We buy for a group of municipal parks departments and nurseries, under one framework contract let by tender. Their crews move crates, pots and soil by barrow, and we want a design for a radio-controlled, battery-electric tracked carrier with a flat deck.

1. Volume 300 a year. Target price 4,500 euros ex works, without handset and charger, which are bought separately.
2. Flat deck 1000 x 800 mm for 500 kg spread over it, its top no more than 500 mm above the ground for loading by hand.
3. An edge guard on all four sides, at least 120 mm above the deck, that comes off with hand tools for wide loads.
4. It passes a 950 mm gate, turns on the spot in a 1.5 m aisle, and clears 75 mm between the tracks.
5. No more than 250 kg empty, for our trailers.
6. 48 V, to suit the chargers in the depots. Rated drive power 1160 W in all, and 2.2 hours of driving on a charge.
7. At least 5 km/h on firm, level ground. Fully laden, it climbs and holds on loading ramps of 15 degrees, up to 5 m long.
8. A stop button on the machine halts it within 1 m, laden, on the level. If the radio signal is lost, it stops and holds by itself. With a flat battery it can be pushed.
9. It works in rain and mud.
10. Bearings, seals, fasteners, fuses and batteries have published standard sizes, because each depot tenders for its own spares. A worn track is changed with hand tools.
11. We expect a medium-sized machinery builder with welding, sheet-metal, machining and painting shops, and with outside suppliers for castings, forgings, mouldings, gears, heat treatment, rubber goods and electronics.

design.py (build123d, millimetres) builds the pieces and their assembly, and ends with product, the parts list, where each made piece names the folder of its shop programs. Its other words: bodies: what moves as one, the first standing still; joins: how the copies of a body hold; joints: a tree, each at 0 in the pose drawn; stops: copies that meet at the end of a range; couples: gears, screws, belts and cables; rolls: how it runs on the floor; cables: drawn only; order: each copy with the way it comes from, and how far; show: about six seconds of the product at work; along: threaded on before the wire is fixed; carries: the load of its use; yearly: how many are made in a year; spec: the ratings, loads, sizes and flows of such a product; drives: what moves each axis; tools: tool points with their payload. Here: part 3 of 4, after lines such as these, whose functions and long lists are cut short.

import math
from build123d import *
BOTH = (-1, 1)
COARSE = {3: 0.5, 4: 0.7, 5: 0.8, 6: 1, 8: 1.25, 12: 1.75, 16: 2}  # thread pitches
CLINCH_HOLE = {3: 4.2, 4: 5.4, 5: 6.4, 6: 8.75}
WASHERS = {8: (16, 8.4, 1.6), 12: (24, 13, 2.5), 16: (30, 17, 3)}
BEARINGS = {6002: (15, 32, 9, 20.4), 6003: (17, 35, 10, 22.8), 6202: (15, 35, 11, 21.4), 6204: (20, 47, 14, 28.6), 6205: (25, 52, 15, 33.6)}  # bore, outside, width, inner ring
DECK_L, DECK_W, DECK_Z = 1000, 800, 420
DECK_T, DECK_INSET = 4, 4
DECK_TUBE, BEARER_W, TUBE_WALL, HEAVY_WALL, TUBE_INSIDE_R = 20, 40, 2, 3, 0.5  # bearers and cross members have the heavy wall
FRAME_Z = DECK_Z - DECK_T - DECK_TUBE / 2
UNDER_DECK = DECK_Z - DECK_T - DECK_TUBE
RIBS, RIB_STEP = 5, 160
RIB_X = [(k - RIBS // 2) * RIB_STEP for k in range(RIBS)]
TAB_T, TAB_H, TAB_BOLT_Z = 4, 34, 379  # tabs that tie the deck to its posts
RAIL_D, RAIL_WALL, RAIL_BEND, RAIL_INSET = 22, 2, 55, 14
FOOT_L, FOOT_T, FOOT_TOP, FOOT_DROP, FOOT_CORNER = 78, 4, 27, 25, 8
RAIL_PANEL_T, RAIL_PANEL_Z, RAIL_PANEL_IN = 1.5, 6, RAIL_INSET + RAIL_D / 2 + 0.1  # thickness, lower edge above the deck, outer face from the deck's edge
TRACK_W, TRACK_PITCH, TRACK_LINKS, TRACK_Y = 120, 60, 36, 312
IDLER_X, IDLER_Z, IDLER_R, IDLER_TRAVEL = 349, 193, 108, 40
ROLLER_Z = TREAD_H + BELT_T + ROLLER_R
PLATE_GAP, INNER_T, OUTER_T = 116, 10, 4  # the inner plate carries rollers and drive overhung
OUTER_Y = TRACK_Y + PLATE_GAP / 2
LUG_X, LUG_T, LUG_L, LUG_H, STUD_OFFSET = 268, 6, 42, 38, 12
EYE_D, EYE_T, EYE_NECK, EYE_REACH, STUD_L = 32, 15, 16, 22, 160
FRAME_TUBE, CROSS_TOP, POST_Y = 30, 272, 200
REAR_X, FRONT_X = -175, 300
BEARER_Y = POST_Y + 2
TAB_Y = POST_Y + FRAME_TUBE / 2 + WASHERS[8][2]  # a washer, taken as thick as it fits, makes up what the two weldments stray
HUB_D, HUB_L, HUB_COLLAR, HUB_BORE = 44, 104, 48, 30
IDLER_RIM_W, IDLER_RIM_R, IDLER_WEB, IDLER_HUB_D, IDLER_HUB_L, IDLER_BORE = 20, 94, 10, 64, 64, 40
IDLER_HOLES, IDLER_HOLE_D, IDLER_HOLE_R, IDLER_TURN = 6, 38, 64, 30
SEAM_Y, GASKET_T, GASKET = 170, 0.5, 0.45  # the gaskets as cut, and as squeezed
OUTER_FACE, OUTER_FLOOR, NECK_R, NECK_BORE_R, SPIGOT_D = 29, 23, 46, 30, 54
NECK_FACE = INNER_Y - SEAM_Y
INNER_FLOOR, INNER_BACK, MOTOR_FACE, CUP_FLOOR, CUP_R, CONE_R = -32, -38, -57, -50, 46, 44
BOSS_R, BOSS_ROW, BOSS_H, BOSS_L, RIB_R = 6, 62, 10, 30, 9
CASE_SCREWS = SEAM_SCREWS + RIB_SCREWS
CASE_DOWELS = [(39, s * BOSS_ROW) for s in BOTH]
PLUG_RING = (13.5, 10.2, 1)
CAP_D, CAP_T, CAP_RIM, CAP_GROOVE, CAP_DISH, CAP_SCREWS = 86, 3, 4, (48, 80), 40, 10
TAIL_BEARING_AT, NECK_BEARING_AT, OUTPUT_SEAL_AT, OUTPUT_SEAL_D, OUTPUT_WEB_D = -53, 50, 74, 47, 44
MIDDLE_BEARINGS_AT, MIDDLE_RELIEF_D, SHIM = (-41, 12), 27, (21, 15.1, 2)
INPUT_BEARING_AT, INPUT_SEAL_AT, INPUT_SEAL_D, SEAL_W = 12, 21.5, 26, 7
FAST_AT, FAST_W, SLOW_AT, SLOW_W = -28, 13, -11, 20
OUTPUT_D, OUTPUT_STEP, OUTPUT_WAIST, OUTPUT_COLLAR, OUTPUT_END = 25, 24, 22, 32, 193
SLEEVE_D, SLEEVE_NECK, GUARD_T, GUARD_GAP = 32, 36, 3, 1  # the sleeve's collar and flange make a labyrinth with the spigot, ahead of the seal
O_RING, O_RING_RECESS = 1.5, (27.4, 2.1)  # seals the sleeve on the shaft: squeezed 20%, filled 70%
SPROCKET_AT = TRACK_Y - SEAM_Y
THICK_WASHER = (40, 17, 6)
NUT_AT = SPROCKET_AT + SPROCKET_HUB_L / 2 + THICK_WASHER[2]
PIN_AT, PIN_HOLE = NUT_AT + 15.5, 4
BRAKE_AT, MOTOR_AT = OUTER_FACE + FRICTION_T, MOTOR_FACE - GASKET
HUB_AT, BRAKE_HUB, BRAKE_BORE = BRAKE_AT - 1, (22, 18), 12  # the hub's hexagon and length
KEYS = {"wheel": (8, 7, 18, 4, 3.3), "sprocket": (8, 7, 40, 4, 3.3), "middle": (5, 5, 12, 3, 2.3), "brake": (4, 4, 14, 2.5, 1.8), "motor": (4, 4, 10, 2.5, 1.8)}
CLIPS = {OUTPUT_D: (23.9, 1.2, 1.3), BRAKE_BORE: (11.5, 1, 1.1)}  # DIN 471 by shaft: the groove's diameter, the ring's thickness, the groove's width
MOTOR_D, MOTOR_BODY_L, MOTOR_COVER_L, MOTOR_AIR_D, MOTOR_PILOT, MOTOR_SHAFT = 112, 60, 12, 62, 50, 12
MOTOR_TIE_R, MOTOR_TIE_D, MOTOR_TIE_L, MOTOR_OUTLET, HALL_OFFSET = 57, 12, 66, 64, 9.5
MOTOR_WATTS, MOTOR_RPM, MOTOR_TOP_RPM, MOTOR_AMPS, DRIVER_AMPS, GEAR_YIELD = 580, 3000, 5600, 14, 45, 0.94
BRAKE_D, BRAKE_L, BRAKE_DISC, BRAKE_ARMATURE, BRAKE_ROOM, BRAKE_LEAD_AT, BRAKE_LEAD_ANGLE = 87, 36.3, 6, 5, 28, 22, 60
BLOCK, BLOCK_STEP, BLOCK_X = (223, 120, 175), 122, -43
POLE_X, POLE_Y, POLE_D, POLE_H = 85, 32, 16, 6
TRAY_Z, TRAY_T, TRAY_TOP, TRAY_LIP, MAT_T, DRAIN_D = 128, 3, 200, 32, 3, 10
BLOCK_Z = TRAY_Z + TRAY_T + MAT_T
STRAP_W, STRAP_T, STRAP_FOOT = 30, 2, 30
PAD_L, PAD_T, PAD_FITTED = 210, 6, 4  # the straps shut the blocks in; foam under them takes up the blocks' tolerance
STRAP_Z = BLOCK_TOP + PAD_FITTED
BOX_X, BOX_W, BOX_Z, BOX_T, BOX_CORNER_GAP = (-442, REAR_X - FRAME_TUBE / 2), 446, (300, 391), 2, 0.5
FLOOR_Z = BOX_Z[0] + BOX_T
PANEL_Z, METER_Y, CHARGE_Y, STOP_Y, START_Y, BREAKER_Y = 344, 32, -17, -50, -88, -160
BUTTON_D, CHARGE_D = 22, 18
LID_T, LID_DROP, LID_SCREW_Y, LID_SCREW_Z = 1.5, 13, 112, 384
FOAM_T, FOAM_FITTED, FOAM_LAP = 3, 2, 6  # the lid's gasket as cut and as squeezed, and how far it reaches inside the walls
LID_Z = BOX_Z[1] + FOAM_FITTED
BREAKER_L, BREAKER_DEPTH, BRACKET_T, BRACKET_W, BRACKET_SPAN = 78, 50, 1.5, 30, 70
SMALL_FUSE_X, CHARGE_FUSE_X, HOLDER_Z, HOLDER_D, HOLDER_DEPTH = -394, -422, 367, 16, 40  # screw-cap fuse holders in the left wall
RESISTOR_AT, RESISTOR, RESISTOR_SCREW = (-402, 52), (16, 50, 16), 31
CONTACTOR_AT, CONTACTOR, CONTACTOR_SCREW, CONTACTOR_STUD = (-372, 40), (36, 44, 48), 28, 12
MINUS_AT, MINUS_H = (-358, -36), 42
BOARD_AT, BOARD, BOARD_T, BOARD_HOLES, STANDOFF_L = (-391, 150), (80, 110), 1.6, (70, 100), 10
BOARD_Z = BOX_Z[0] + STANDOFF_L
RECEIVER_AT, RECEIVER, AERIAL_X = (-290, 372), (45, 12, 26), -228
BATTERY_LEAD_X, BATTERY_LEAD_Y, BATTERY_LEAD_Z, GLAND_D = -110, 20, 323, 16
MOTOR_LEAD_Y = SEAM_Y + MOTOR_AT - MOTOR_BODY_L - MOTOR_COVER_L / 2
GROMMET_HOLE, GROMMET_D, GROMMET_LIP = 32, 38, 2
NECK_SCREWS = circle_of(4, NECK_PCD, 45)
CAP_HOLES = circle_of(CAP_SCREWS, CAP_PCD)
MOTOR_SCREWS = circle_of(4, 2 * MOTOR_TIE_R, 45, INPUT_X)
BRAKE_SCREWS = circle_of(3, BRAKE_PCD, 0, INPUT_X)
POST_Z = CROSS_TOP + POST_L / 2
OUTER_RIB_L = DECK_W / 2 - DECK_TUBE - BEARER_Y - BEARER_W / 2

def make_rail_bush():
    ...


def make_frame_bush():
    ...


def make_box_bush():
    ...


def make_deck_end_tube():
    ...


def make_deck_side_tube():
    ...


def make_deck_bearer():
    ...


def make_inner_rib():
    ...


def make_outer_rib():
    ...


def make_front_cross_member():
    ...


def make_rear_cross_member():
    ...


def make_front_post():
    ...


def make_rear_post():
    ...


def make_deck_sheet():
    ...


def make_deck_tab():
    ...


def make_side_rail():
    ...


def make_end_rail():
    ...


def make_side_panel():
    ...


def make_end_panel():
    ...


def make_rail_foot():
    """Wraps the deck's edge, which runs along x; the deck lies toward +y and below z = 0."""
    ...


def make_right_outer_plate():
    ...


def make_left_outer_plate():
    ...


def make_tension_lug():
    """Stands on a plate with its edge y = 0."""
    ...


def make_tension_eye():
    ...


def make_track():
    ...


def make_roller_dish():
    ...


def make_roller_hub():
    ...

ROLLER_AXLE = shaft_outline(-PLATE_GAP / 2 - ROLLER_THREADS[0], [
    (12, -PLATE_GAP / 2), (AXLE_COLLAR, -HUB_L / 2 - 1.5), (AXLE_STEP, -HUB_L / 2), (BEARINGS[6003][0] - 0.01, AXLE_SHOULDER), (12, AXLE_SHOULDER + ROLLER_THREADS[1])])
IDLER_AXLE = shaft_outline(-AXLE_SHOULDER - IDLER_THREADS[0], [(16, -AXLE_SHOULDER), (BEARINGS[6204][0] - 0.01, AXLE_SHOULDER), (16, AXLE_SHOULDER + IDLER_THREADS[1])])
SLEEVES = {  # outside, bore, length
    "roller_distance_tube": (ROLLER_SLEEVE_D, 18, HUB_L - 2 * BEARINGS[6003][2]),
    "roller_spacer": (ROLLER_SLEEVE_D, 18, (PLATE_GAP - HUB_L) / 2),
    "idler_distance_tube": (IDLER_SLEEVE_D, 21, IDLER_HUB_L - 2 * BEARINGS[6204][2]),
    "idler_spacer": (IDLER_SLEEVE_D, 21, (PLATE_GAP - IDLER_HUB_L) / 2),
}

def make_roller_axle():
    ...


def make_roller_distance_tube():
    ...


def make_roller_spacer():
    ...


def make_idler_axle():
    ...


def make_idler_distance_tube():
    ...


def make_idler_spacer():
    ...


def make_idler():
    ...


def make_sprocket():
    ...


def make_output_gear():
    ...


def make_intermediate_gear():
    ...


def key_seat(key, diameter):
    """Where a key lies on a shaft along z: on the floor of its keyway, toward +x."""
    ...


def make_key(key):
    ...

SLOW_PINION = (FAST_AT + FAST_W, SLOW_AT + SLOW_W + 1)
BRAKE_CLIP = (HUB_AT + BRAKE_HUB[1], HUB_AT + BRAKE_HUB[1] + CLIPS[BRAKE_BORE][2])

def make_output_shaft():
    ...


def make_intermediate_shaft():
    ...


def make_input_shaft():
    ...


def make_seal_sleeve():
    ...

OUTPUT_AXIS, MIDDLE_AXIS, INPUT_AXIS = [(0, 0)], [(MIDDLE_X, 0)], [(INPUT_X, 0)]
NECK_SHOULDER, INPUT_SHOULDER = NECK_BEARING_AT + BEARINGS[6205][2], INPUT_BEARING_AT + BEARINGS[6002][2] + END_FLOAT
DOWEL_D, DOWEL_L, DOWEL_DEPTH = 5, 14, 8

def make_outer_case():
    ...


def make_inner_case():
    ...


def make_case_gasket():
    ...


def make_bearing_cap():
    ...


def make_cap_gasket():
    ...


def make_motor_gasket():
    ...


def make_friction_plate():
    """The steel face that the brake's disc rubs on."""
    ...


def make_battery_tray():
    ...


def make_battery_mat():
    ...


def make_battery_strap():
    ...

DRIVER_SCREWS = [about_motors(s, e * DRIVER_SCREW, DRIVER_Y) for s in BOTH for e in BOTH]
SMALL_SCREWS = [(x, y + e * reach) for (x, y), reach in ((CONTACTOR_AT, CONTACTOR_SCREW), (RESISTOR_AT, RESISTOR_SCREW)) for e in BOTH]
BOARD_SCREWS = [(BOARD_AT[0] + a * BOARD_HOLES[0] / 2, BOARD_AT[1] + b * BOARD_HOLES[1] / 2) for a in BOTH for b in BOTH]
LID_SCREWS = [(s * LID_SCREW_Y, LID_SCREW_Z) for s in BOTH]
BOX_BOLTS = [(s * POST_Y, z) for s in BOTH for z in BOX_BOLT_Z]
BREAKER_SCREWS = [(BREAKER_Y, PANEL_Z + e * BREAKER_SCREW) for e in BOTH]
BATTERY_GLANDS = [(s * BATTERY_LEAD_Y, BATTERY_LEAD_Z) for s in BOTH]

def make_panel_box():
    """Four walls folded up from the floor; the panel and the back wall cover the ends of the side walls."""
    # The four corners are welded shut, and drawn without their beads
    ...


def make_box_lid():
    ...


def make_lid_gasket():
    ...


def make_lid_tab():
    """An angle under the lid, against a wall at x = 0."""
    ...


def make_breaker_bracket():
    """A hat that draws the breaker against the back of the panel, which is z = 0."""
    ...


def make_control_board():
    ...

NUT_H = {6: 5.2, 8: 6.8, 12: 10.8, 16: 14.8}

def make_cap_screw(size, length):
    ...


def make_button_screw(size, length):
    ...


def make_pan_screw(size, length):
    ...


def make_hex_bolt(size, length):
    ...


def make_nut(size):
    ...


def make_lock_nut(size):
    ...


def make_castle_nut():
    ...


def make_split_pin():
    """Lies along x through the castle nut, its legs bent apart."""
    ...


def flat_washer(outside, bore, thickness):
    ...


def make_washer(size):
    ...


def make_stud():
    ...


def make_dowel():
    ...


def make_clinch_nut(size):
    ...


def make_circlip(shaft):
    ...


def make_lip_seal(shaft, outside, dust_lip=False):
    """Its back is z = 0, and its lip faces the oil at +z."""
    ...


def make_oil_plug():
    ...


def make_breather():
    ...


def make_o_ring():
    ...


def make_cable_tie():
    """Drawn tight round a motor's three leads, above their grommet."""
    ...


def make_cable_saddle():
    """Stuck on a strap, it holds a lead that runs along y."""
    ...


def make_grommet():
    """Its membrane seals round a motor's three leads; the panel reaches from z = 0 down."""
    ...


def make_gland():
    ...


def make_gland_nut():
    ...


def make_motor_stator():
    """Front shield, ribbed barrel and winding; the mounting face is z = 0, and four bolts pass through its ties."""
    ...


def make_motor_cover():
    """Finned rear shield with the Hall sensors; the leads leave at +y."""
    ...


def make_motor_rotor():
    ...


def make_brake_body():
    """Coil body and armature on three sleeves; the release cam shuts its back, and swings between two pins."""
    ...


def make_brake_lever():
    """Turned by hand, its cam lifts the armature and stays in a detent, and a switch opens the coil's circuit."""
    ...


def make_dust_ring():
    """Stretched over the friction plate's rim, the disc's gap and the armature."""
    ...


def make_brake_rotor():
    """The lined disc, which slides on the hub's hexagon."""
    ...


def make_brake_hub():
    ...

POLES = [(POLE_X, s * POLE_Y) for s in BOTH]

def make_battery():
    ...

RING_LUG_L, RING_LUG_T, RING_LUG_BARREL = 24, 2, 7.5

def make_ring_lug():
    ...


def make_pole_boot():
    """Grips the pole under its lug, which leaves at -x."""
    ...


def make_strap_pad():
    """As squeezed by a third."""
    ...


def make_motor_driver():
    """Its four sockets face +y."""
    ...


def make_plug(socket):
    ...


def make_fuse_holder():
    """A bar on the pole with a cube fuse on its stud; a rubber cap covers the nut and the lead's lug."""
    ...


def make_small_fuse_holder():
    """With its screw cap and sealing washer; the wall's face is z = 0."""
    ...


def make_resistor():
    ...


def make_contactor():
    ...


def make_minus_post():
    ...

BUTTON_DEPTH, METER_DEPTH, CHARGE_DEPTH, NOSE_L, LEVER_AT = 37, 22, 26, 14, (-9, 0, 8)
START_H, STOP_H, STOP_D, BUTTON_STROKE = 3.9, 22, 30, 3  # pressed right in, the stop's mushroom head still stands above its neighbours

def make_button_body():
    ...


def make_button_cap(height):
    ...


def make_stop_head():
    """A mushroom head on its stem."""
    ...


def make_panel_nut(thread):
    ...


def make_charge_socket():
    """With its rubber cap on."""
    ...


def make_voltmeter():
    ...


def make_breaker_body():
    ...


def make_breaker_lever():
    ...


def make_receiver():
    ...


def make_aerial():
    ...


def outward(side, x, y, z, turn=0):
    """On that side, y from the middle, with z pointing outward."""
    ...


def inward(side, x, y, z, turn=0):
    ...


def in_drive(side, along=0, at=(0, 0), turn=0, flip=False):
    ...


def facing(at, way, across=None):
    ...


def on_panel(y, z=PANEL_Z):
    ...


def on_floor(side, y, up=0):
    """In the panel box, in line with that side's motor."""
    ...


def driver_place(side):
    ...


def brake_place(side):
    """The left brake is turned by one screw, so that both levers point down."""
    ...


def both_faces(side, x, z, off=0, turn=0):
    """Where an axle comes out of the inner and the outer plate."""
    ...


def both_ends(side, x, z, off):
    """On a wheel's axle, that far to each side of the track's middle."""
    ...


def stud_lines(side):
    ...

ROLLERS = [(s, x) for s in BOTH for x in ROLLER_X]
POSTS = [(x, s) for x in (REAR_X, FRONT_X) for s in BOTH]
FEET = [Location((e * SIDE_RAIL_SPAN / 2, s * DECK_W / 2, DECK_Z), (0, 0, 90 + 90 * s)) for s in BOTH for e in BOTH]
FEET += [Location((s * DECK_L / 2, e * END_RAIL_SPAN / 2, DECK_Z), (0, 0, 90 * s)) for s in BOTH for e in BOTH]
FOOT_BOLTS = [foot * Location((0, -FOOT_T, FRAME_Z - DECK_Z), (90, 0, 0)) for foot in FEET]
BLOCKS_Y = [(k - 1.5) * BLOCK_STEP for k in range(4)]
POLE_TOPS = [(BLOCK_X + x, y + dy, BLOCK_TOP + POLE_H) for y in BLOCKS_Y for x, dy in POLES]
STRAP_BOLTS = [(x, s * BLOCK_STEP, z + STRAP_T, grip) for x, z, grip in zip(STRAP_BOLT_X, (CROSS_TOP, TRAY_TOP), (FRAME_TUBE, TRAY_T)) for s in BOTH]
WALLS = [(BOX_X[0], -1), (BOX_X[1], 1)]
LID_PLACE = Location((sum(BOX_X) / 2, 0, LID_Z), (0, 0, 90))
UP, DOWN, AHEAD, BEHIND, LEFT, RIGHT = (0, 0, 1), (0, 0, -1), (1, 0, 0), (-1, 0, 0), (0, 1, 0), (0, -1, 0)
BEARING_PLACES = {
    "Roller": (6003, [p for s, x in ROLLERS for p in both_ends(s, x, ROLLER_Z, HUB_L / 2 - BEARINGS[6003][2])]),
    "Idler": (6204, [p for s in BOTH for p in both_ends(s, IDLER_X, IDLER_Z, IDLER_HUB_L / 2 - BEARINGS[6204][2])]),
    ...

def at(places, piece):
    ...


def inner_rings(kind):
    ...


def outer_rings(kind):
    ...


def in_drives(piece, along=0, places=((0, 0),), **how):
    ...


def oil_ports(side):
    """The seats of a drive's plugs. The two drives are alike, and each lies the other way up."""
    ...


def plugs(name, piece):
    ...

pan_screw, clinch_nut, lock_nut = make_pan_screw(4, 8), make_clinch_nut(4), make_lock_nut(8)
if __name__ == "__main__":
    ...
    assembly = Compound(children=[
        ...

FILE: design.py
        Location((REAR_X, 0, CROSS_TOP - FRAME_TUBE / 2), (0, 0, 90)) * make_rear_cross_member(),  # Rear cross member-1
        Location((FRONT_X, 0, CROSS_TOP - FRAME_TUBE / 2), (0, 0, 90)) * make_front_cross_member(),  # Front cross member-1
        *at([Location((REAR_X, s * POST_Y, POST_Z), (0, -90, 0)) for s in BOTH], make_rear_post()),  # Rear post
        *at([Location((FRONT_X, s * POST_Y, POST_Z), (0, -90, 0)) for s in BOTH], make_front_post()),  # Front post
        *at([outward(s, x, POST_Y - FRAME_TUBE / 2, TAB_BOLT_Z) for x, s in POSTS] + [Location((REAR_X, s * BLOCK_STEP, CROSS_TOP - FRAME_TUBE)) for s in BOTH], make_frame_bush()),  # Frame bush
        *at([facing((BOX_X[1], y, z), AHEAD) for y, z in BOX_BOLTS], make_box_bush()),  # Box bush
        Location() * make_battery_tray(),  # Battery tray-1
        outward(-1, 0, OUTER_Y, 0) * make_right_outer_plate(),  # Right outer plate-1
        outward(1, 0, OUTER_Y, 0) * make_left_outer_plate(),  # Left outer plate-1

        *at([p * Location((0, 0, 0), (90, 90, 0)) for s in BOTH for p in both_faces(s, LUG_X, IDLER_Z)], make_tension_lug()),  # Tension lug

        Location((0, 0, DECK_Z - DECK_T)) * make_deck_sheet(),  # Deck sheet-1
        *at([Location((s * (DECK_L - DECK_TUBE) / 2, 0, FRAME_Z), (0, 0, 90)) for s in BOTH], make_deck_end_tube()),  # Deck end tube
        *at([Location((0, s * (DECK_W - DECK_TUBE) / 2, FRAME_Z)) for s in BOTH], make_deck_side_tube()),  # Deck side tube
        *at([Location((0, s * BEARER_Y, FRAME_Z)) for s in BOTH], make_deck_bearer()),  # Deck bearer
        *at([Location((x, 0, FRAME_Z), (0, 0, 90)) for x in RIB_X], make_inner_rib()),  # Inner rib
        *at([Location((x, s * (BEARER_Y + (BEARER_W + OUTER_RIB_L) / 2), FRAME_Z), (0, 0, 90)) for s in BOTH for x in RIB_X], make_outer_rib()),  # Outer rib
        *at([Location((x, s * (TAB_Y + TAB_T / 2) + TAB_T / 2, UNDER_DECK), (90, 0, 0)) for x, s in POSTS], make_deck_tab()),  # Deck tab
        *at([inward(s, x, TAB_Y, TAB_BOLT_Z) for x, s in POSTS], make_washer(8)),  # Deck shim
        *at([outward(s, x, TAB_Y + TAB_T, TAB_BOLT_Z) for x, s in POSTS], make_hex_bolt(8, 50)),  # Deck bolt
        *at([inward(s, x, POST_Y - FRAME_TUBE / 2, TAB_BOLT_Z) for x, s in POSTS], lock_nut),  # Deck nut
        *at([Location((0, s * (DECK_W / 2 - RAIL_INSET), DECK_Z + FOOT_T)) for s in BOTH], make_side_rail()),  # Side rail
        *at([Location((s * (DECK_L / 2 - RAIL_INSET), 0, DECK_Z + FOOT_T), (0, 0, 90)) for s in BOTH], make_end_rail()),  # End rail
        *at([Rot(0, 0, 90 - 90 * s) * Location((0, DECK_W / 2 - RAIL_PANEL_IN, DECK_Z + RAIL_PANEL_Z), (90, 0, 0)) for s in BOTH], make_side_panel()),  # Side panel
        *at([Rot(0, 0, -90 * s) * Location((0, DECK_L / 2 - RAIL_PANEL_IN, DECK_Z + RAIL_PANEL_Z), (90, 0, 0)) for s in BOTH], make_end_panel()),  # End panel
        *at(FEET, make_rail_foot()),  # Rail foot
        *at([p * Pos(0, 0, -FOOT_T - DECK_TUBE) for p in FOOT_BOLTS], make_rail_bush()),  # Rail bush
        *at(FOOT_BOLTS, make_washer(8)),  # Rail washer
        *at([p * Pos(0, 0, WASHERS[8][2]) for p in FOOT_BOLTS], make_cap_screw(8, 40)),  # Rail bolt
        *at([p * Location((0, 0, -FOOT_T - DECK_TUBE), (180, 0, 0)) for p in FOOT_BOLTS], lock_nut),  # Rail nut

        *at([Location((0, s * TRACK_Y, 0), (90, 0, 0)) for s in BOTH], make_track()),  # Track
        *at([outward(s, x, TRACK_Y, ROLLER_Z) for s, x in ROLLERS], make_roller_hub()),  # Roller hub
        *at([p for s, x in ROLLERS for p in both_ends(s, x, ROLLER_Z, 0)], make_roller_dish()),  # Roller dish
        *inner_rings("Roller"),  # Roller bearing inner
        *outer_rings("Roller"),  # Roller bearing outer
        *at([outward(s, x, TRACK_Y - SLEEVES["roller_distance_tube"][2] / 2, ROLLER_Z) for s, x in ROLLERS], make_roller_distance_tube()),  # Roller distance tube
        *at([outward(s, x, TRACK_Y + HUB_L / 2, ROLLER_Z) for s, x in ROLLERS], make_roller_spacer()),  # Roller spacer
        *at([outward(s, x, TRACK_Y, ROLLER_Z) for s, x in ROLLERS], make_roller_axle()),  # Roller axle
        *at([p for s, x in ROLLERS for p in both_faces(s, x, ROLLER_Z)], make_washer(12)),  # Roller washer
        *at([p for s, x in ROLLERS for p in both_faces(s, x, ROLLER_Z, WASHERS[12][2])], make_lock_nut(12)),  # Roller nut

        *at([outward(s, IDLER_X, TRACK_Y, IDLER_Z, IDLER_TURN) for s in BOTH], make_idler()),  # Idler
        *inner_rings("Idler"),  # Idler bearing inner
        *outer_rings("Idler"),  # Idler bearing outer
        *at([outward(s, IDLER_X, TRACK_Y - SLEEVES["idler_distance_tube"][2] / 2, IDLER_Z) for s in BOTH], make_idler_distance_tube()),  # Idler distance tube
        *at([p for s in BOTH for p in both_ends(s, IDLER_X, IDLER_Z, IDLER_HUB_L / 2)], make_idler_spacer()),  # Idler spacer
        *at([outward(s, IDLER_X, TRACK_Y, IDLER_Z) for s in BOTH], make_idler_axle()),  # Idler axle
        *at([p for s in BOTH for p in both_faces(s, IDLER_X, IDLER_Z)], make_washer(16)),  # Idler washer
        *at([p for s in BOTH for p in both_faces(s, IDLER_X, IDLER_Z, WASHERS[16][2])], make_tension_eye()),  # Tension eye
        *at([p for s in BOTH for p in both_faces(s, IDLER_X, IDLER_Z, WASHERS[16][2] + EYE_T, 30)], make_nut(16)),  # Idler nut
        *at([facing((IDLER_X - EYE_REACH, y, IDLER_Z), AHEAD) for s in BOTH for y in stud_lines(s)], make_stud()),  # Tension stud
        *at([facing((LUG_X + LUG_T, y, IDLER_Z), AHEAD, UP) for s in BOTH for y in stud_lines(s)], make_nut(12)),  # Tension nut

        *in_drives(make_sprocket(), SPROCKET_AT),  # Sprocket
        *in_drives(key_seat("sprocket", OUTPUT_D).location * make_key("sprocket")),  # Sprocket key
        *in_drives(flat_washer(*THICK_WASHER), NUT_AT - THICK_WASHER[2]),  # Sprocket washer
        *in_drives(make_castle_nut(), NUT_AT),  # Castle nut
        *in_drives(make_split_pin(), PIN_AT),  # Split pin
        *in_drives(make_seal_sleeve()),  # Seal sleeve
        *in_drives(make_o_ring(), NECK_SHOULDER + O_RING_RECESS[1] / 2),  # Sleeve ring
        *in_drives(make_output_shaft()),  # Output shaft
        *in_drives(make_output_gear(), SLOW_AT),  # Output gear
        *in_drives(key_seat("wheel", OUTPUT_D).location * make_key("wheel")),  # Output key
        *in_drives(make_circlip(OUTPUT_D), SLOW_AT - CLIPS[OUTPUT_D][1]),  # Circlip
        *inner_rings("Neck"),  # Neck bearing inner
        *outer_rings("Neck"),  # Neck bearing outer
        *inner_rings("Tail"),  # Tail bearing inner
        *outer_rings("Tail"),  # Tail bearing outer
        *in_drives(make_intermediate_shaft(), 0, MIDDLE_AXIS),  # Intermediate shaft
        *in_drives(make_intermediate_gear(), FAST_AT, MIDDLE_AXIS),  # Intermediate gear
        *in_drives(key_seat("middle", BEARINGS[6202][0]).location * make_key("middle"), 0, MIDDLE_AXIS),  # Intermediate key
        *at([in_drive(s, z, *MIDDLE_AXIS) for s in BOTH for z in (FAST_AT - SHIM[2], SLOW_PINION[1])], flat_washer(*SHIM)),  # Shim ring
        *inner_rings("Intermediate"),  # Intermediate bearing inner
        *outer_rings("Intermediate"),  # Intermediate bearing outer
        *in_drives(make_input_shaft(), 0, INPUT_AXIS),  # Input shaft
        *in_drives(key_seat("motor", MOTOR_SHAFT).location * make_key("motor"), 0, INPUT_AXIS),  # Motor key
        *inner_rings("Input"),  # Input bearing inner
        *outer_rings("Input"),  # Input bearing outer
        *in_drives(make_outer_case()),  # Outer case
        *in_drives(make_inner_case()),  # Inner case
        *in_drives(make_case_gasket(), -(GASKET + GASKET_T) / 2),  # Case gasket
        *in_drives(make_dowel(), 0.5 - GASKET - DOWEL_DEPTH, CASE_DOWELS),  # Case dowel
        *in_drives(make_cap_screw(5, 20), BOSS_H, CASE_SCREWS),  # Case screw
        *in_drives(make_cap_gasket(), MOTOR_FACE - (GASKET + GASKET_T) / 2),  # Cap gasket
        *in_drives(make_motor_gasket(), MOTOR_FACE - (GASKET + GASKET_T) / 2, INPUT_AXIS),  # Motor gasket
        *in_drives(make_bearing_cap(), MOTOR_AT),  # Bearing cap
        *in_drives(make_button_screw(5, 12), MOTOR_AT - CAP_T, CAP_HOLES, flip=True),  # Cap screw
        *in_drives(make_lip_seal(SLEEVE_D, OUTPUT_SEAL_D, dust_lip=True), OUTPUT_SEAL_AT + SEAL_W, flip=True),  # Output seal
        *in_drives(make_lip_seal(BEARINGS[6002][0], INPUT_SEAL_D), INPUT_SEAL_AT + SEAL_W, INPUT_AXIS, flip=True),  # Input seal
        *at([place for s in BOTH for place in oil_ports(s).values()], flat_washer(*PLUG_RING)),  # Plug ring
        *plugs("Drain plug", make_oil_plug()),  # Drain plug
        *plugs("Filler plug", make_oil_plug()),  # Filler plug
        *plugs("Level plug", make_oil_plug()),  # Level plug
        *plugs("Breather", make_breather()),  # Breather
        *at([in_drive(s, MOTOR_AT, *INPUT_AXIS) for s in BOTH], make_motor_stator()),  # Motor stator
        *at([in_drive(s, MOTOR_AT, *INPUT_AXIS, turn=90 + 90 * s) for s in BOTH], make_motor_cover()),  # Motor cover
        *in_drives(make_motor_rotor(), MOTOR_AT, INPUT_AXIS),  # Motor rotor
        *in_drives(make_cap_screw(6, 80), MOTOR_AT - MOTOR_TIE_L, MOTOR_SCREWS, flip=True),  # Motor screw
        *in_drives(make_friction_plate(), OUTER_FACE, INPUT_AXIS),  # Friction plate
        *at([brake_place(s) for s in BOTH], make_brake_body()),  # Brake body
        *at([brake_place(s) for s in BOTH], make_brake_lever()),  # Brake lever
        *at([brake_place(s) for s in BOTH], make_dust_ring()),  # Dust ring
        *in_drives(make_brake_hub(), HUB_AT, INPUT_AXIS),  # Brake hub
        *in_drives(make_circlip(BRAKE_BORE), BRAKE_CLIP[0], INPUT_AXIS),  # Hub circlip
        *in_drives(make_brake_rotor(), BRAKE_AT, INPUT_AXIS),  # Brake rotor
        *in_drives(key_seat("brake", BRAKE_BORE).location * make_key("brake"), 0, INPUT_AXIS),  # Brake key
        *in_drives(make_cap_screw(4, 45), BRAKE_AT + BRAKE_L, BRAKE_SCREWS),  # Brake screw
        *in_drives(make_hex_bolt(8, 25), NECK_FACE + INNER_T, NECK_SCREWS),  # Drive bolt

        Location((BLOCK_X, 0, TRAY_Z + TRAY_T)) * make_battery_mat(),  # Battery mat-1
        *at([Location((BLOCK_X, y, BLOCK_Z)) for y in BLOCKS_Y], make_battery()),  # Battery
        *at([Location((0, s * BLOCK_STEP, 0)) for s in BOTH], make_battery_strap()),  # Battery strap
        *at([Location((BLOCK_X, s * BLOCK_STEP, STRAP_Z)) for s in BOTH], make_strap_pad()),  # Strap pad
        *at([Location((BATTERY_LEAD_X, s * BLOCK_STEP, STRAP_Z + STRAP_T)) for s in BOTH], make_cable_saddle()),  # Cable saddle
        *at([Location(p[:3]) for p in STRAP_BOLTS[:2]], make_hex_bolt(8, 45)),  # Long strap bolt
        *at([Location(p[:3]) for p in STRAP_BOLTS[2:]], make_hex_bolt(8, 16)),  # Short strap bolt
        *at([facing((x, y, z - STRAP_T - grip), DOWN) for x, y, z, grip in STRAP_BOLTS], lock_nut),  # Strap nut
        *at([Location(p) for p in POLE_TOPS[:-1]], make_ring_lug()),  # Battery lug
        Location(POLE_TOPS[-1]) * make_fuse_holder(),  # Fuse-1
        *at([Location(p) * Pos(0, 0, RING_LUG_T) for p in POLE_TOPS], make_hex_bolt(6, 12)),  # Pole bolt
        *at([Location(p) * Pos(0, 0, -POLE_H) for p in POLE_TOPS], make_pole_boot()),  # Pole boot

        Location() * make_panel_box(),  # Panel box-1
        *at([facing((BOX_X[1] - BOX_T, y, z), BEHIND) for y, z in BOX_BOLTS], make_clinch_nut(6)),  # Box nut
        *at([facing((BOX_X[1] + FRAME_TUBE, y, z), AHEAD) for y, z in BOX_BOLTS], make_hex_bolt(6, 40)),  # Box bolt
        LID_PLACE * make_box_lid(),  # Box lid-1
        LID_PLACE * Pos(0, 0, -FOAM_T) * make_lid_gasket(),  # Lid gasket-1
        *at([facing((x - s * BOX_T, y, LID_Z), UP, (-s, 0, 0)) for x, s in WALLS for y, _ in LID_SCREWS], make_lid_tab()),  # Lid tab
        *at([facing((x - s * (BOX_T + LID_T), y, z), (-s, 0, 0)) for x, s in WALLS for y, z in LID_SCREWS], clinch_nut),  # Lid nut
        *at([facing((x, y, z), (s, 0, 0)) for x, s in WALLS for y, z in LID_SCREWS], pan_screw),  # Lid screw
        *at([on_floor(s, MOTOR_LEAD_Y) for s in BOTH], make_grommet()),  # Grommet
        *at([on_floor(s, MOTOR_LEAD_Y, GROMMET_LIP) for s in BOTH], make_cable_tie()),  # Cable tie
        *at([facing((BOX_X[1], *p), AHEAD, UP) for p in BATTERY_GLANDS], make_gland()),  # Gland
        *at([facing((BOX_X[1] - BOX_T, *p), BEHIND, UP) for p in BATTERY_GLANDS], make_gland_nut()),  # Gland nut
        *at([driver_place(s) for s in BOTH], make_motor_driver()),  # Motor driver
        *at([facing((*p, BOX_Z[0]), DOWN) for p in DRIVER_SCREWS], make_clinch_nut(5)),  # Driver nut
        *at([Location((*p, FLOOR_Z + 3)) for p in DRIVER_SCREWS], make_pan_screw(5, 8)),  # Driver screw
        *at([driver_place(s) for s in BOTH], make_plug("power")),  # Power plug
        *at([driver_place(s) for s in BOTH], make_plug("phase")),  # Phase plug
        *at([driver_place(s) for s in BOTH], make_plug("hall")),  # Hall plug
        *at([driver_place(s) for s in BOTH], make_plug("signal")),  # Signal plug
        outward(1, SMALL_FUSE_X, BOX_W / 2, HOLDER_Z) * make_small_fuse_holder(),  # Small fuse-1
        outward(1, SMALL_FUSE_X, BOX_W / 2, HOLDER_Z) * make_panel_nut(HOLDER_D),  # Small fuse nut-1
        outward(1, CHARGE_FUSE_X, BOX_W / 2, HOLDER_Z) * make_small_fuse_holder(),  # Charge fuse-1
        outward(1, CHARGE_FUSE_X, BOX_W / 2, HOLDER_Z) * make_panel_nut(HOLDER_D),  # Charge fuse nut-1
        Location((*RESISTOR_AT, FLOOR_Z)) * make_resistor(),  # Precharge resistor-1
        Location((*CONTACTOR_AT, FLOOR_Z)) * make_contactor(),  # Contactor-1
        *at([facing((*p, BOX_Z[0]), DOWN) for p in SMALL_SCREWS], clinch_nut),  # Floor nut
        *at([Location((*p, FLOOR_Z + 3)) for p in SMALL_SCREWS], pan_screw),  # Floor screw
        Location((*MINUS_AT, FLOOR_Z)) * make_minus_post(),  # Minus terminal-1
        facing((*MINUS_AT, BOX_Z[0]), DOWN) * make_hex_bolt(6, 10),  # Terminal bolt-1
        *at([Location((*p, BOX_Z[0])) for p in BOARD_SCREWS], flat_washer(CLINCH_HOLE[3], 3, STANDOFF_L)),  # Standoff
        Location((*BOARD_AT, BOARD_Z)) * make_control_board(),  # Control board-1
        *at([Location((*p, BOARD_Z + BOARD_T)) for p in BOARD_SCREWS], make_pan_screw(3, 6)),  # Board screw
        Location((RECEIVER_AT[0], BOX_W / 2 - BOX_T - RECEIVER[1] / 2, RECEIVER_AT[1])) * make_receiver(),  # Receiver-1
        outward(1, AERIAL_X, BOX_W / 2, RECEIVER_AT[1]) * make_aerial(),  # Aerial-1
        inward(1, AERIAL_X, BOX_W / 2 - BOX_T, RECEIVER_AT[1]) * make_nut(6),  # Aerial nut-1
        on_panel(METER_Y) * make_voltmeter(),  # Voltmeter-1
        on_panel(CHARGE_Y) * make_charge_socket(),  # Charge socket-1
        on_panel(CHARGE_Y) * make_panel_nut(CHARGE_D),  # Charge socket nut-1
        on_panel(STOP_Y) * make_button_body(),  # Stop switch-1
        on_panel(STOP_Y) * make_stop_head(),  # Stop button-1
        on_panel(STOP_Y) * make_panel_nut(BUTTON_D),  # Stop switch nut-1
        on_panel(START_Y) * make_button_body(),  # Start switch-1
        on_panel(START_Y) * make_button_cap(START_H),  # Start button-1
        on_panel(START_Y) * make_panel_nut(BUTTON_D),  # Start switch nut-1
        on_panel(BREAKER_Y) * make_breaker_body(),  # Breaker-1
        on_panel(BREAKER_Y) * Location(LEVER_AT) * make_breaker_lever(),  # Breaker lever-1
        facing((BOX_X[0] + BOX_T, BREAKER_Y, PANEL_Z), AHEAD, UP) * make_breaker_bracket(),  # Breaker bracket-1
        *at([facing((BOX_X[0] + BOX_T + BRACKET_T, y, z), AHEAD) for y, z in BREAKER_SCREWS], clinch_nut),  # Bracket nut
        *at([on_panel(y, z) for y, z in BREAKER_SCREWS], pan_screw),  # Bracket screw
    ])


# ---------------------------------------------------------------- the product

def copies(piece, count=1, group=0):
    """The names of one group of a piece's copies; the right side's come first."""
    return [f"{piece}-{group * count + k + 1}" for k in range(count)]


def each(group, *pieces):
    return [f"{piece}-{group + 1}" for piece in pieces]


def made(material, finish, *names):
    return {name: {"folder": name.lower().replace(" ", "_"), "material": material, "finish": finish} for name in names}


def standard(size, *names, finish="zinc steel"):
    return {name: {"bought": size, "finish": finish} for name in names}


def unit(description, material, finish, grams, **more):
    return {"bought": description, "material": material, "finish": finish, "grams": grams, **more}


def thread(male, size, pitch, start, end, place=(0, 0)):
    return {"male": male, "d": size, "pitch": pitch, "from": [*place, start], "to": [*place, end]}


def put(names, way=None, travel=60, **how):
    step = {"put": [names] if isinstance(names, str) else names, **how}
    return {**step, "from": list(way), "travel": travel} if way else step


def group(name, *steps):
    return {"group": name, "steps": list(steps)}


def bearing(kind, k):
    return each(k, f"{kind} bearing inner", f"{kind} bearing outer")


def hinge(name, on, x, y, z, **more):
    return {"name": name, "type": "hinge", "on": on, "moves": name, "at": [x, y, z], "axis": [0, 1, 0], **more}


def lead(diameter, colour, *corners):
    """A cable on the frame, through corners that it rounds with a radius of three diameters."""
    points = [Vector(p) for p in corners]
    ways = [(b - a).normalized() for a, b in zip(points, points[1:])]
    through = [(points[0], ways[0])]
    for corner, before, after in zip(points[1:], ways, ways[1:]):
        back = 3.05 * diameter * math.tan(math.radians(before.get_angle(after) / 2))
        through += [(corner - before * back, before), (corner + after * back, after)]
    through.append((points[-1], ways[-1]))
    through = [step for step, following in zip(through, through[1:]) if (step[0] - following[0]).length > 1.5 or step is through[0]] + through[-1:]
    return {"d": diameter, "finish": f"{colour} rubber", "through": [["frame", [round(v, 2) for v in p], [round(v, 3) for v in way]] for p, way in through]}


YELLOW, BLACK, S235, S355 = "#f5b00c paint", "#17181c paint", "mild steel S235", "structural steel S355"
MOTOR = (f"brushless DC motor with interior magnets, 48 V {MOTOR_WATTS} W from {MOTOR_RPM} to {MOTOR_TOP_RPM} rpm, {MOTOR_AMPS} A, "
         "with three Hall sensors, a thermistor in its winding and a keyed, oil-sealed shaft")
# The brakes hold the laden carrier on a ramp of 20 degrees; stronger ones would rock a tall load in a stop
BRAKE = f"spring-applied brake 3.5 N m, 24 V 20 W, 6000 rpm, {BRAKE_D} x {BRAKE_L}, with dust ring and latching hand release"
STOP, START = "emergency stop switch IEC 60947-5-5, 22 mm, red mushroom head 30 mm, latching, turned to release, 1 positively opening NC, 2 A at 60 V DC", "start push button 22 mm, momentary, domed, 1 NO, 5 A"
BREAKER, CHARGE = "DC circuit breaker switch, 2 poles, 63 A, 125 V", "charge socket 60 V 10 A, 18 mm, with cap"
pieces = {
    **made(S355, YELLOW, "Inner plate", "Right outer plate", "Left outer plate", "Tension lug", "Rear cross member", "Front cross member", "Battery tray", "Deck sheet", "Deck bearer", "Deck tab"),
    **made(S235, YELLOW, "Rear post", "Front post", "Deck end tube", "Deck side tube", "Inner rib", "Outer rib", "Rail bush", "Frame bush", "Box bush"),
    **made("steel DC01", YELLOW, "Panel box", "Box lid", "Lid tab"),
    **made(S235, BLACK, "Side rail", "End rail", "Battery strap"),
    **made(S355, BLACK, "Rail foot"),
    **made("steel DC01", BLACK, "Side panel", "End panel"),
    **made(S235, "blackened steel", "Tension eye"),
    **made(S355, "#3a3d44 paint", "Roller dish"),
    **made(S235, "#3a3d44 paint", "Roller hub"),
    **made(S355, "zinc steel", "Roller distance tube", "Roller spacer", "Idler distance tube", "Idler spacer"),
    **made("alloy steel 42CrMo4", "zinc steel", "Roller axle"),
    **made("steel C45", "zinc steel", "Idler axle"),
    **made("ductile iron", BLACK, "Idler", "Sprocket"),
    **made("aluminium A356", BLACK, "Outer case", "Inner case"),
    **made("aluminium 6061-T6", BLACK, "Bearing cap"),
    **made("alloy steel 42CrMo4", "steel", "Output shaft"),
    **made("case-hardening steel 16MnCr5", "steel", "Output gear", "Intermediate gear", "Intermediate shaft", "Input shaft", "Seal sleeve"),
    **made("stainless steel 430", "stainless steel", "Friction plate"),
    **made("card", "#2b2d30 card", "Case gasket", "Cap gasket", "Motor gasket"),
    **made("foam", "black foam", "Lid gasket"),  # closed-cell EPDM, self-adhesive
    **made("rubber EPDM", "black rubber", "Battery mat"),
    **made("galvanised steel DX51D", "zinc steel", "Breaker bracket"),
    **made("FR4", "green", "Control board"),
    # The rollers', idlers' and necks' bearings are the sealed 2RS kind, the others are open
    **{f"{kind} bearing {ring}": {"bought": f"BEARING {number}"} for kind, (number, _) in BEARING_PLACES.items() for ring in ("inner", "outer")},
    # Screws in tapped holes, the box's bolts and the idlers' nuts are set with medium threadlocker; the idlers' nuts take 80 N m.
    # A roller's inner nut takes 100 N m, which keeps the collar shut up to 220 N m of bending; the outer one, which clamps the bearings, takes 40.
    **standard("ISO4017 M8x50", "Deck bolt"), **standard("ISO4017 M8x45", "Long strap bolt"), **standard("ISO4017 M8x25", "Drive bolt"), **standard("ISO4017 M8x16", "Short strap bolt"),
    **standard("ISO4017 M6x40", "Box bolt"), **standard("ISO4017 M6x12", "Pole bolt"), **standard("ISO4017 M6x10", "Terminal bolt"),
    **standard("ISO4762 M8x40", "Rail bolt"), **standard("ISO4762 M6x80", "Motor screw"), **standard("ISO4762 M5x20", "Case screw"),
    **standard("ISO7380 M5x12", "Cap screw"), **standard("ISO4762 M4x45", "Brake screw"), **standard(f"ORING {OUTPUT_D}x{O_RING}", "Sleeve ring", finish="black rubber"),
    **standard("ISO7045 M5x8", "Driver screw"), **standard("ISO7045 M4x8", "Floor screw"), **standard("ISO7045 M3x6", "Board screw"),
    **standard("ISO7045 M4x8", "Lid screw", "Bracket screw", finish="blackened steel"),
    **standard("ISO7040 M8", "Deck nut", "Rail nut", "Strap nut"), **standard("ISO4032 M12", "Tension nut"),
    **standard("ISO4032 M16", "Idler nut"), **standard("ISO4032 M6", "Aerial nut"), **standard(f"ISO4035 M{GLAND_D}x1.5", "Gland nut"), **standard(f"GLAND M{GLAND_D}", "Gland", finish="black plastic"),
    **standard("ISO7089 M8", "Rail washer", "Deck shim"), **standard("ISO7089 M12", "Roller washer"), **standard("ISO7089 M16", "Idler washer"),
    **standard("CLINCH M6", "Box nut"), **standard("CLINCH M5", "Driver nut"), **standard("CLINCH M4", "Lid nut", "Floor nut", "Bracket nut"),
    **standard(f"STANDOFF M3x{STANDOFF_L}", "Standoff"), **standard(f"ISO2338 {DOWEL_D}x{DOWEL_L}", "Case dowel"),
    **standard(f"ROD M12x{STUD_L}", "Tension stud", finish="blackened steel"),
    **{name: unit("parallel key DIN6885 A {} x {} x {}, steel C45".format(*KEYS[key]), "steel C45", "bright steel", grams)
       for name, key, grams in (("Sprocket key", "sprocket", 17), ("Output key", "wheel", 7), ("Intermediate key", "middle", 2), ("Brake key", "brake", 1.6))},

    "Roller nut": unit("nylon-insert lock nut ISO 7040 M12, class 10", "steel C45", "zinc steel", 17, threads=[thread(False, 12, COARSE[12], 0, NUT_H[12])]),
    "Sprocket washer": unit("thick washer DIN 7349 M16, 17 x 40 x 6", S235, "zinc steel", 48),
    "Castle nut": unit("castle nut DIN 935 M16", S235, "zinc steel", 37, threads=[thread(False, 16, 2, 0, 13)]),
    "Split pin": unit("split pin ISO1234 4 x 36, opened behind the nut", S235, "zinc steel", 3.5, set=True),
    "Circlip": unit("shaft circlip DIN 471 25 x 1.2, groove 23.9 x 1.3", "spring steel", "blackened spring steel", 1.8, flexible=True),
    "Hub circlip": unit("shaft circlip DIN 471 12 x 1, groove 11.5 x 1.1", "spring steel", "blackened spring steel", 0.5, flexible=True),
    "Shim ring": unit("support washer DIN 988 15 x 21 x 2", "spring steel", "steel", 2.6),
    "Output seal": unit("rotary shaft seal 32 x 47 x 7, type AS with dust lip, nbr", "rubber", "black rubber", 16),
    "Input seal": unit("rotary shaft seal 15 x 26 x 7, type A, nbr", "rubber", "black rubber", 5),
    "Breather": unit("gearbox breather M10x1, hexagon 12", "brass C360", "brass", 13, threads=[thread(True, 10, 1, -1, -8)]),
    **{name: unit("screw plug DIN908 M10x1, steel, hexagon socket 5", S235, "zinc steel", 7, threads=[thread(True, 10, 1, -1, -8)]) for name in ("Drain plug", "Filler plug", "Level plug")},
    "Plug ring": unit("flat sealing ring DIN 7603 10 x 13.5 x 1, copper, for M10", "copper", "copper", 0.5),
    "Grommet": unit(f"membrane grommet for three cables, IP65, for a {GROMMET_HOLE} mm hole, 2 mm panel", "rubber", "black rubber", 7, flexible=True),
    "Cable tie": unit("cable tie 3.6 x 140, nylon, 180 N", "PA6", "black plastic", 0.7, flexible=True),
    "Cable saddle": unit("self-adhesive cable tie mount 19 x 19, with its tie", "PA6", "black plastic", 1.5),
    "Strap pad": unit(f"self-adhesive EPDM foam tape, firm, {STRAP_W} x {PAD_T}, {PAD_L} long", "foam", "black foam", 8),
    "Pole boot": unit("insulating boot for a 16 mm battery pole", "rubber", "black rubber", 2),
    "Track": unit(f"rubber track {TRACK_W} x {TRACK_PITCH} x {TRACK_LINKS}, an endless toothed belt with steel cords and cores", "rubber", "#1c1d22 rubber", 8600),
    "Motor stator": unit(MOTOR, "aluminium, steel and copper", "aluminium", 2100),
    "Motor cover": unit(MOTOR, "aluminium A380", BLACK, 260),
    "Motor rotor": unit(MOTOR, "steel and magnets", "steel", 1000),
    "Motor key": unit(MOTOR, "steel C45", "bright steel", 1.1),  # comes tight in the shaft
    "Brake body": unit(BRAKE, S235, "blackened steel", 820),
    "Brake rotor": unit(BRAKE, "aluminium disc with linings", "black linings", 35),
    "Brake lever": unit(BRAKE, S235, "blackened steel", 90),
    "Dust ring": unit(BRAKE, "rubber", "black rubber", 8),
    "Brake hub": unit(f"hexagon hub for the brake's disc, {BRAKE_HUB[0]} x {BRAKE_HUB[1]}, bore {BRAKE_BORE} with keyway", "steel C45", "bright steel", 42),
    "Battery": unit("sealed lead-acid battery 12 V 53 Ah, 223 x 120 x 175", "ABS and lead", "black plastic", 13500,
                    threads=[thread(False, 6, 1, BLOCK[2] + POLE_H, BLOCK[2] + POLE_H - 12, p) for p in POLES]),
    "Battery lug": unit("ring terminal 16 mm2, M6, with heat-shrink sleeve", "copper", "tin", 5),
    "Motor driver": unit(f"brushless motor driver 48 V, 100 V bridge, 20 A rated, {DRIVER_AMPS} A peak in the phases, 30 A limit from the battery, with field weakening, Hall and thermistor inputs",
                         "aluminium 6063-T6", "aluminium", 480),
    "Power plug": unit("keyed plug XT60, 2 poles, 60 A", "PA6", "yellow plastic", 7),
    "Phase plug": unit("keyed plug MT60, 3 poles, 60 A", "PA6", "yellow plastic", 10),
    "Hall plug": unit("keyed plug, 6 poles, 2.5 mm, 3 A", "PA6", "white plastic", 2),
    "Signal plug": unit("keyed plug, 4 poles, 2.5 mm, 3 A", "PA6", "white plastic", 2),
    "Fuse": unit("battery terminal fuse holder with sealed cube fuse 100 A, 58 V, and cap", "PA6-GF30", "black plastic", 75),
    **{name: part for kind, amps in (("Small", 2.5), ("Charge", 10)) for holder in [f"sealed screw-cap panel fuse holder with fuse 6.3 x 32, {amps} A slow, 125 V DC"] for name, part in (
        (f"{kind} fuse", unit(holder, "PA6-GF30", "black plastic", 16, threads=[thread(True, HOLDER_D, 1, 0, -12)])),
        (f"{kind} fuse nut", unit(holder, "PA6", "black plastic", 1, threads=[thread(False, HOLDER_D, 1, -BOX_T, -BOX_T - 3)])))},
    "Contactor": unit("sealed DC contactor 100 A, coil 48 V 5 W, with an auxiliary contact", "PA6-GF30", "black plastic", 210),
    "Precharge resistor": unit("aluminium-housed resistor 100 ohm, rated for 50 W", "aluminium 6063-T6", "aluminium", 30),
    "Minus terminal": unit("insulated terminal post M6, 150 A", "bakelite", "black plastic", 45, threads=[thread(False, 6, 1, 0, 12)]),
    "Receiver": unit("radio receiver 2.4 GHz, 5 V, 4 channels, with fail-safe", "ABS", "black plastic", 15),
    "Aerial": unit("stub antenna 2.4 GHz, with bulkhead stud", "TPU", "black plastic", 8, threads=[thread(True, 6, 1, 0, -10)]),
    "Voltmeter": unit("LED panel voltmeter 5 to 120 V, 48 x 29, snap-in", "ABS", "#26222c plastic", 18),
    "Charge socket": unit(CHARGE, "PA6", "black plastic", 14, threads=[thread(True, CHARGE_D, 1, 0, -14)]),
    "Charge socket nut": unit(CHARGE, "PA6", "black plastic", 2, threads=[thread(False, CHARGE_D, 1, -BOX_T, -BOX_T - 3)]),
    **{name: part for kind, description, head, cap, grams in (("Stop", STOP, "PA6", "#e0243c plastic", 10), ("Start", START, "stainless steel 304", "stainless steel", 5)) for name, part in (
        (f"{kind} switch", unit(description, "stainless steel 304", "stainless steel", 29, threads=[thread(True, BUTTON_D, 1, 0, -16)])),
        (f"{kind} button", unit(description, head, cap, grams)),
        (f"{kind} switch nut", unit(description, "brass C360", "nickel", 5, threads=[thread(False, BUTTON_D, 1, -BOX_T, -BOX_T - 3)])))},
    "Breaker": unit(BREAKER, "PA6 V0", "white plastic", 220),
    "Breaker lever": unit(BREAKER, "PA6 V0", "#1f62d0 plastic", 6),
}
for name, size, outline in (("Roller axle", 12, ROLLER_AXLE), ("Idler axle", 16, IDLER_AXLE)):
    pieces[name]["threads"] = [thread(True, size, COARSE[size], e * (PLATE_GAP / 2 + 2 * COARSE[size]), end) for e, (_, end) in zip(BOTH, (outline[0], outline[-1]))]

bodies = {"frame": [], "stop button": ["Stop button-1"], "start button": ["Start button-1"], "breaker lever": ["Breaker lever-1"]}
joints = [{"name": f"{kind} button", "type": "slide", "on": "frame", "moves": f"{kind} button", "at": [BOX_X[0], y, PANEL_Z], "axis": [1, 0, 0], "range": [0, BUTTON_STROKE]}
          for kind, y in (("stop", STOP_Y), ("start", START_Y))]
joints.append({"name": "breaker lever", "type": "hinge", "on": "frame", "moves": "breaker lever", "at": [BOX_X[0] - LEVER_AT[2], BREAKER_Y - LEVER_AT[0], PANEL_Z],
               "axis": [0, 0, 1], "range": [0, 60], "holds_by": ["Breaker lever-1", "Breaker-1"]})
couples, drives, stops, running_gear, drive_units = [], [], [], [], []
NUT_RUN = IDLER_X - EYE_REACH - LUG_X - LUG_T - NUT_H[12]  # from the lug to the eye

# Frames are MIG welded; the deck's sheet is stitched to its tubes from below.
joins = [[member, plate, "weld"] for member in each(0, "Rear cross member", "Front cross member", "Battery tray") for plate in copies("Inner plate", 2)]
joins += [[post, f"{end} cross member-1", "weld"] for end in ("Rear", "Front") for post in copies(f"{end} post", 2)]
joins += [[tube, end, "weld"] for tube in copies("Deck side tube", 2) + copies("Deck bearer", 2) for end in copies("Deck end tube", 2)]
joins += [[rib, bearer, "weld"] for rib in copies("Inner rib", RIBS) for bearer in copies("Deck bearer", 2)]
joins += [[rib, tube, "weld"] for i in (0, 1) for rib in copies("Outer rib", RIBS, i) for tube in each(i, "Deck bearer", "Deck side tube")]
EDGE_TUBES = copies("Deck side tube", 2) + copies("Deck end tube", 2)
joins += [["Deck sheet-1", tube, "weld"] for tube in EDGE_TUBES + copies("Deck bearer", 2) + copies("Inner rib", RIBS) + copies("Outer rib", 2 * RIBS)]
joins += [[name, tube, "weld"] for k, tube in enumerate(EDGE_TUBES) for name in copies("Rail bush", 2, k)]
joins += [[name, tube, "weld"] for name, tube in zip(copies("Frame bush", 6), copies("Rear post", 2) + copies("Front post", 2) + 2 * ["Rear cross member-1"])]
joins += [[name, post, "weld"] for k, post in enumerate(copies("Rear post", 2)) for name in copies("Box bush", 2, k)]
joins += [[tab, f"Deck bearer-{k % 2 + 1}", "weld"] for k, tab in enumerate(copies("Deck tab", 4))]
RAILS = copies("Side rail", 2) + copies("End rail", 2)
RAIL_PANELS = copies("Side panel", 2) + copies("End panel", 2)
joins += [[panel, name, "weld"] for panel, name in zip(RAIL_PANELS, RAILS)]
joins += [[foot, name, "weld"] for k, name in enumerate(RAILS) for foot in copies("Rail foot", 2, k)]
FLOOR_NUTS = copies("Driver nut", 4) + copies("Floor nut", len(SMALL_SCREWS)) + copies("Standoff", 4)
joins += [[nut, "Panel box-1", "press"] for nut in copies("Box nut", 4) + FLOOR_NUTS]  # self-clinching
joins += [[*each(k, "Lid nut", "Lid tab"), "press"] for k in range(4)] + [[nut, "Breaker bracket-1", "press"] for nut in copies("Bracket nut", 2)]
joins += [[tab, "Box lid-1", "weld"] for tab in copies("Lid tab", 4)] + [["Lid gasket-1", "Box lid-1", "glue"]]
# A bead of silicone seals the breaker's nose and the voltmeter in their openings, and is not drawn
joins += [[name, "Panel box-1", "snap"] for name in copies("Grommet", 2) + ["Voltmeter-1"]]
joins += [["Receiver-1", "Panel box-1", "glue"], ["Battery mat-1", "Battery tray-1", "glue"]]
joins += [[name, strap, "glue"] for k, strap in enumerate(copies("Battery strap", 2)) for name in each(k, "Strap pad", "Cable saddle")]
joins += [[boot, f"Battery-{k // 2 + 1}", "press"] for k, boot in enumerate(copies("Pole boot", 8))]
PLUGS = ("Power plug", "Phase plug", "Hall plug", "Signal plug")
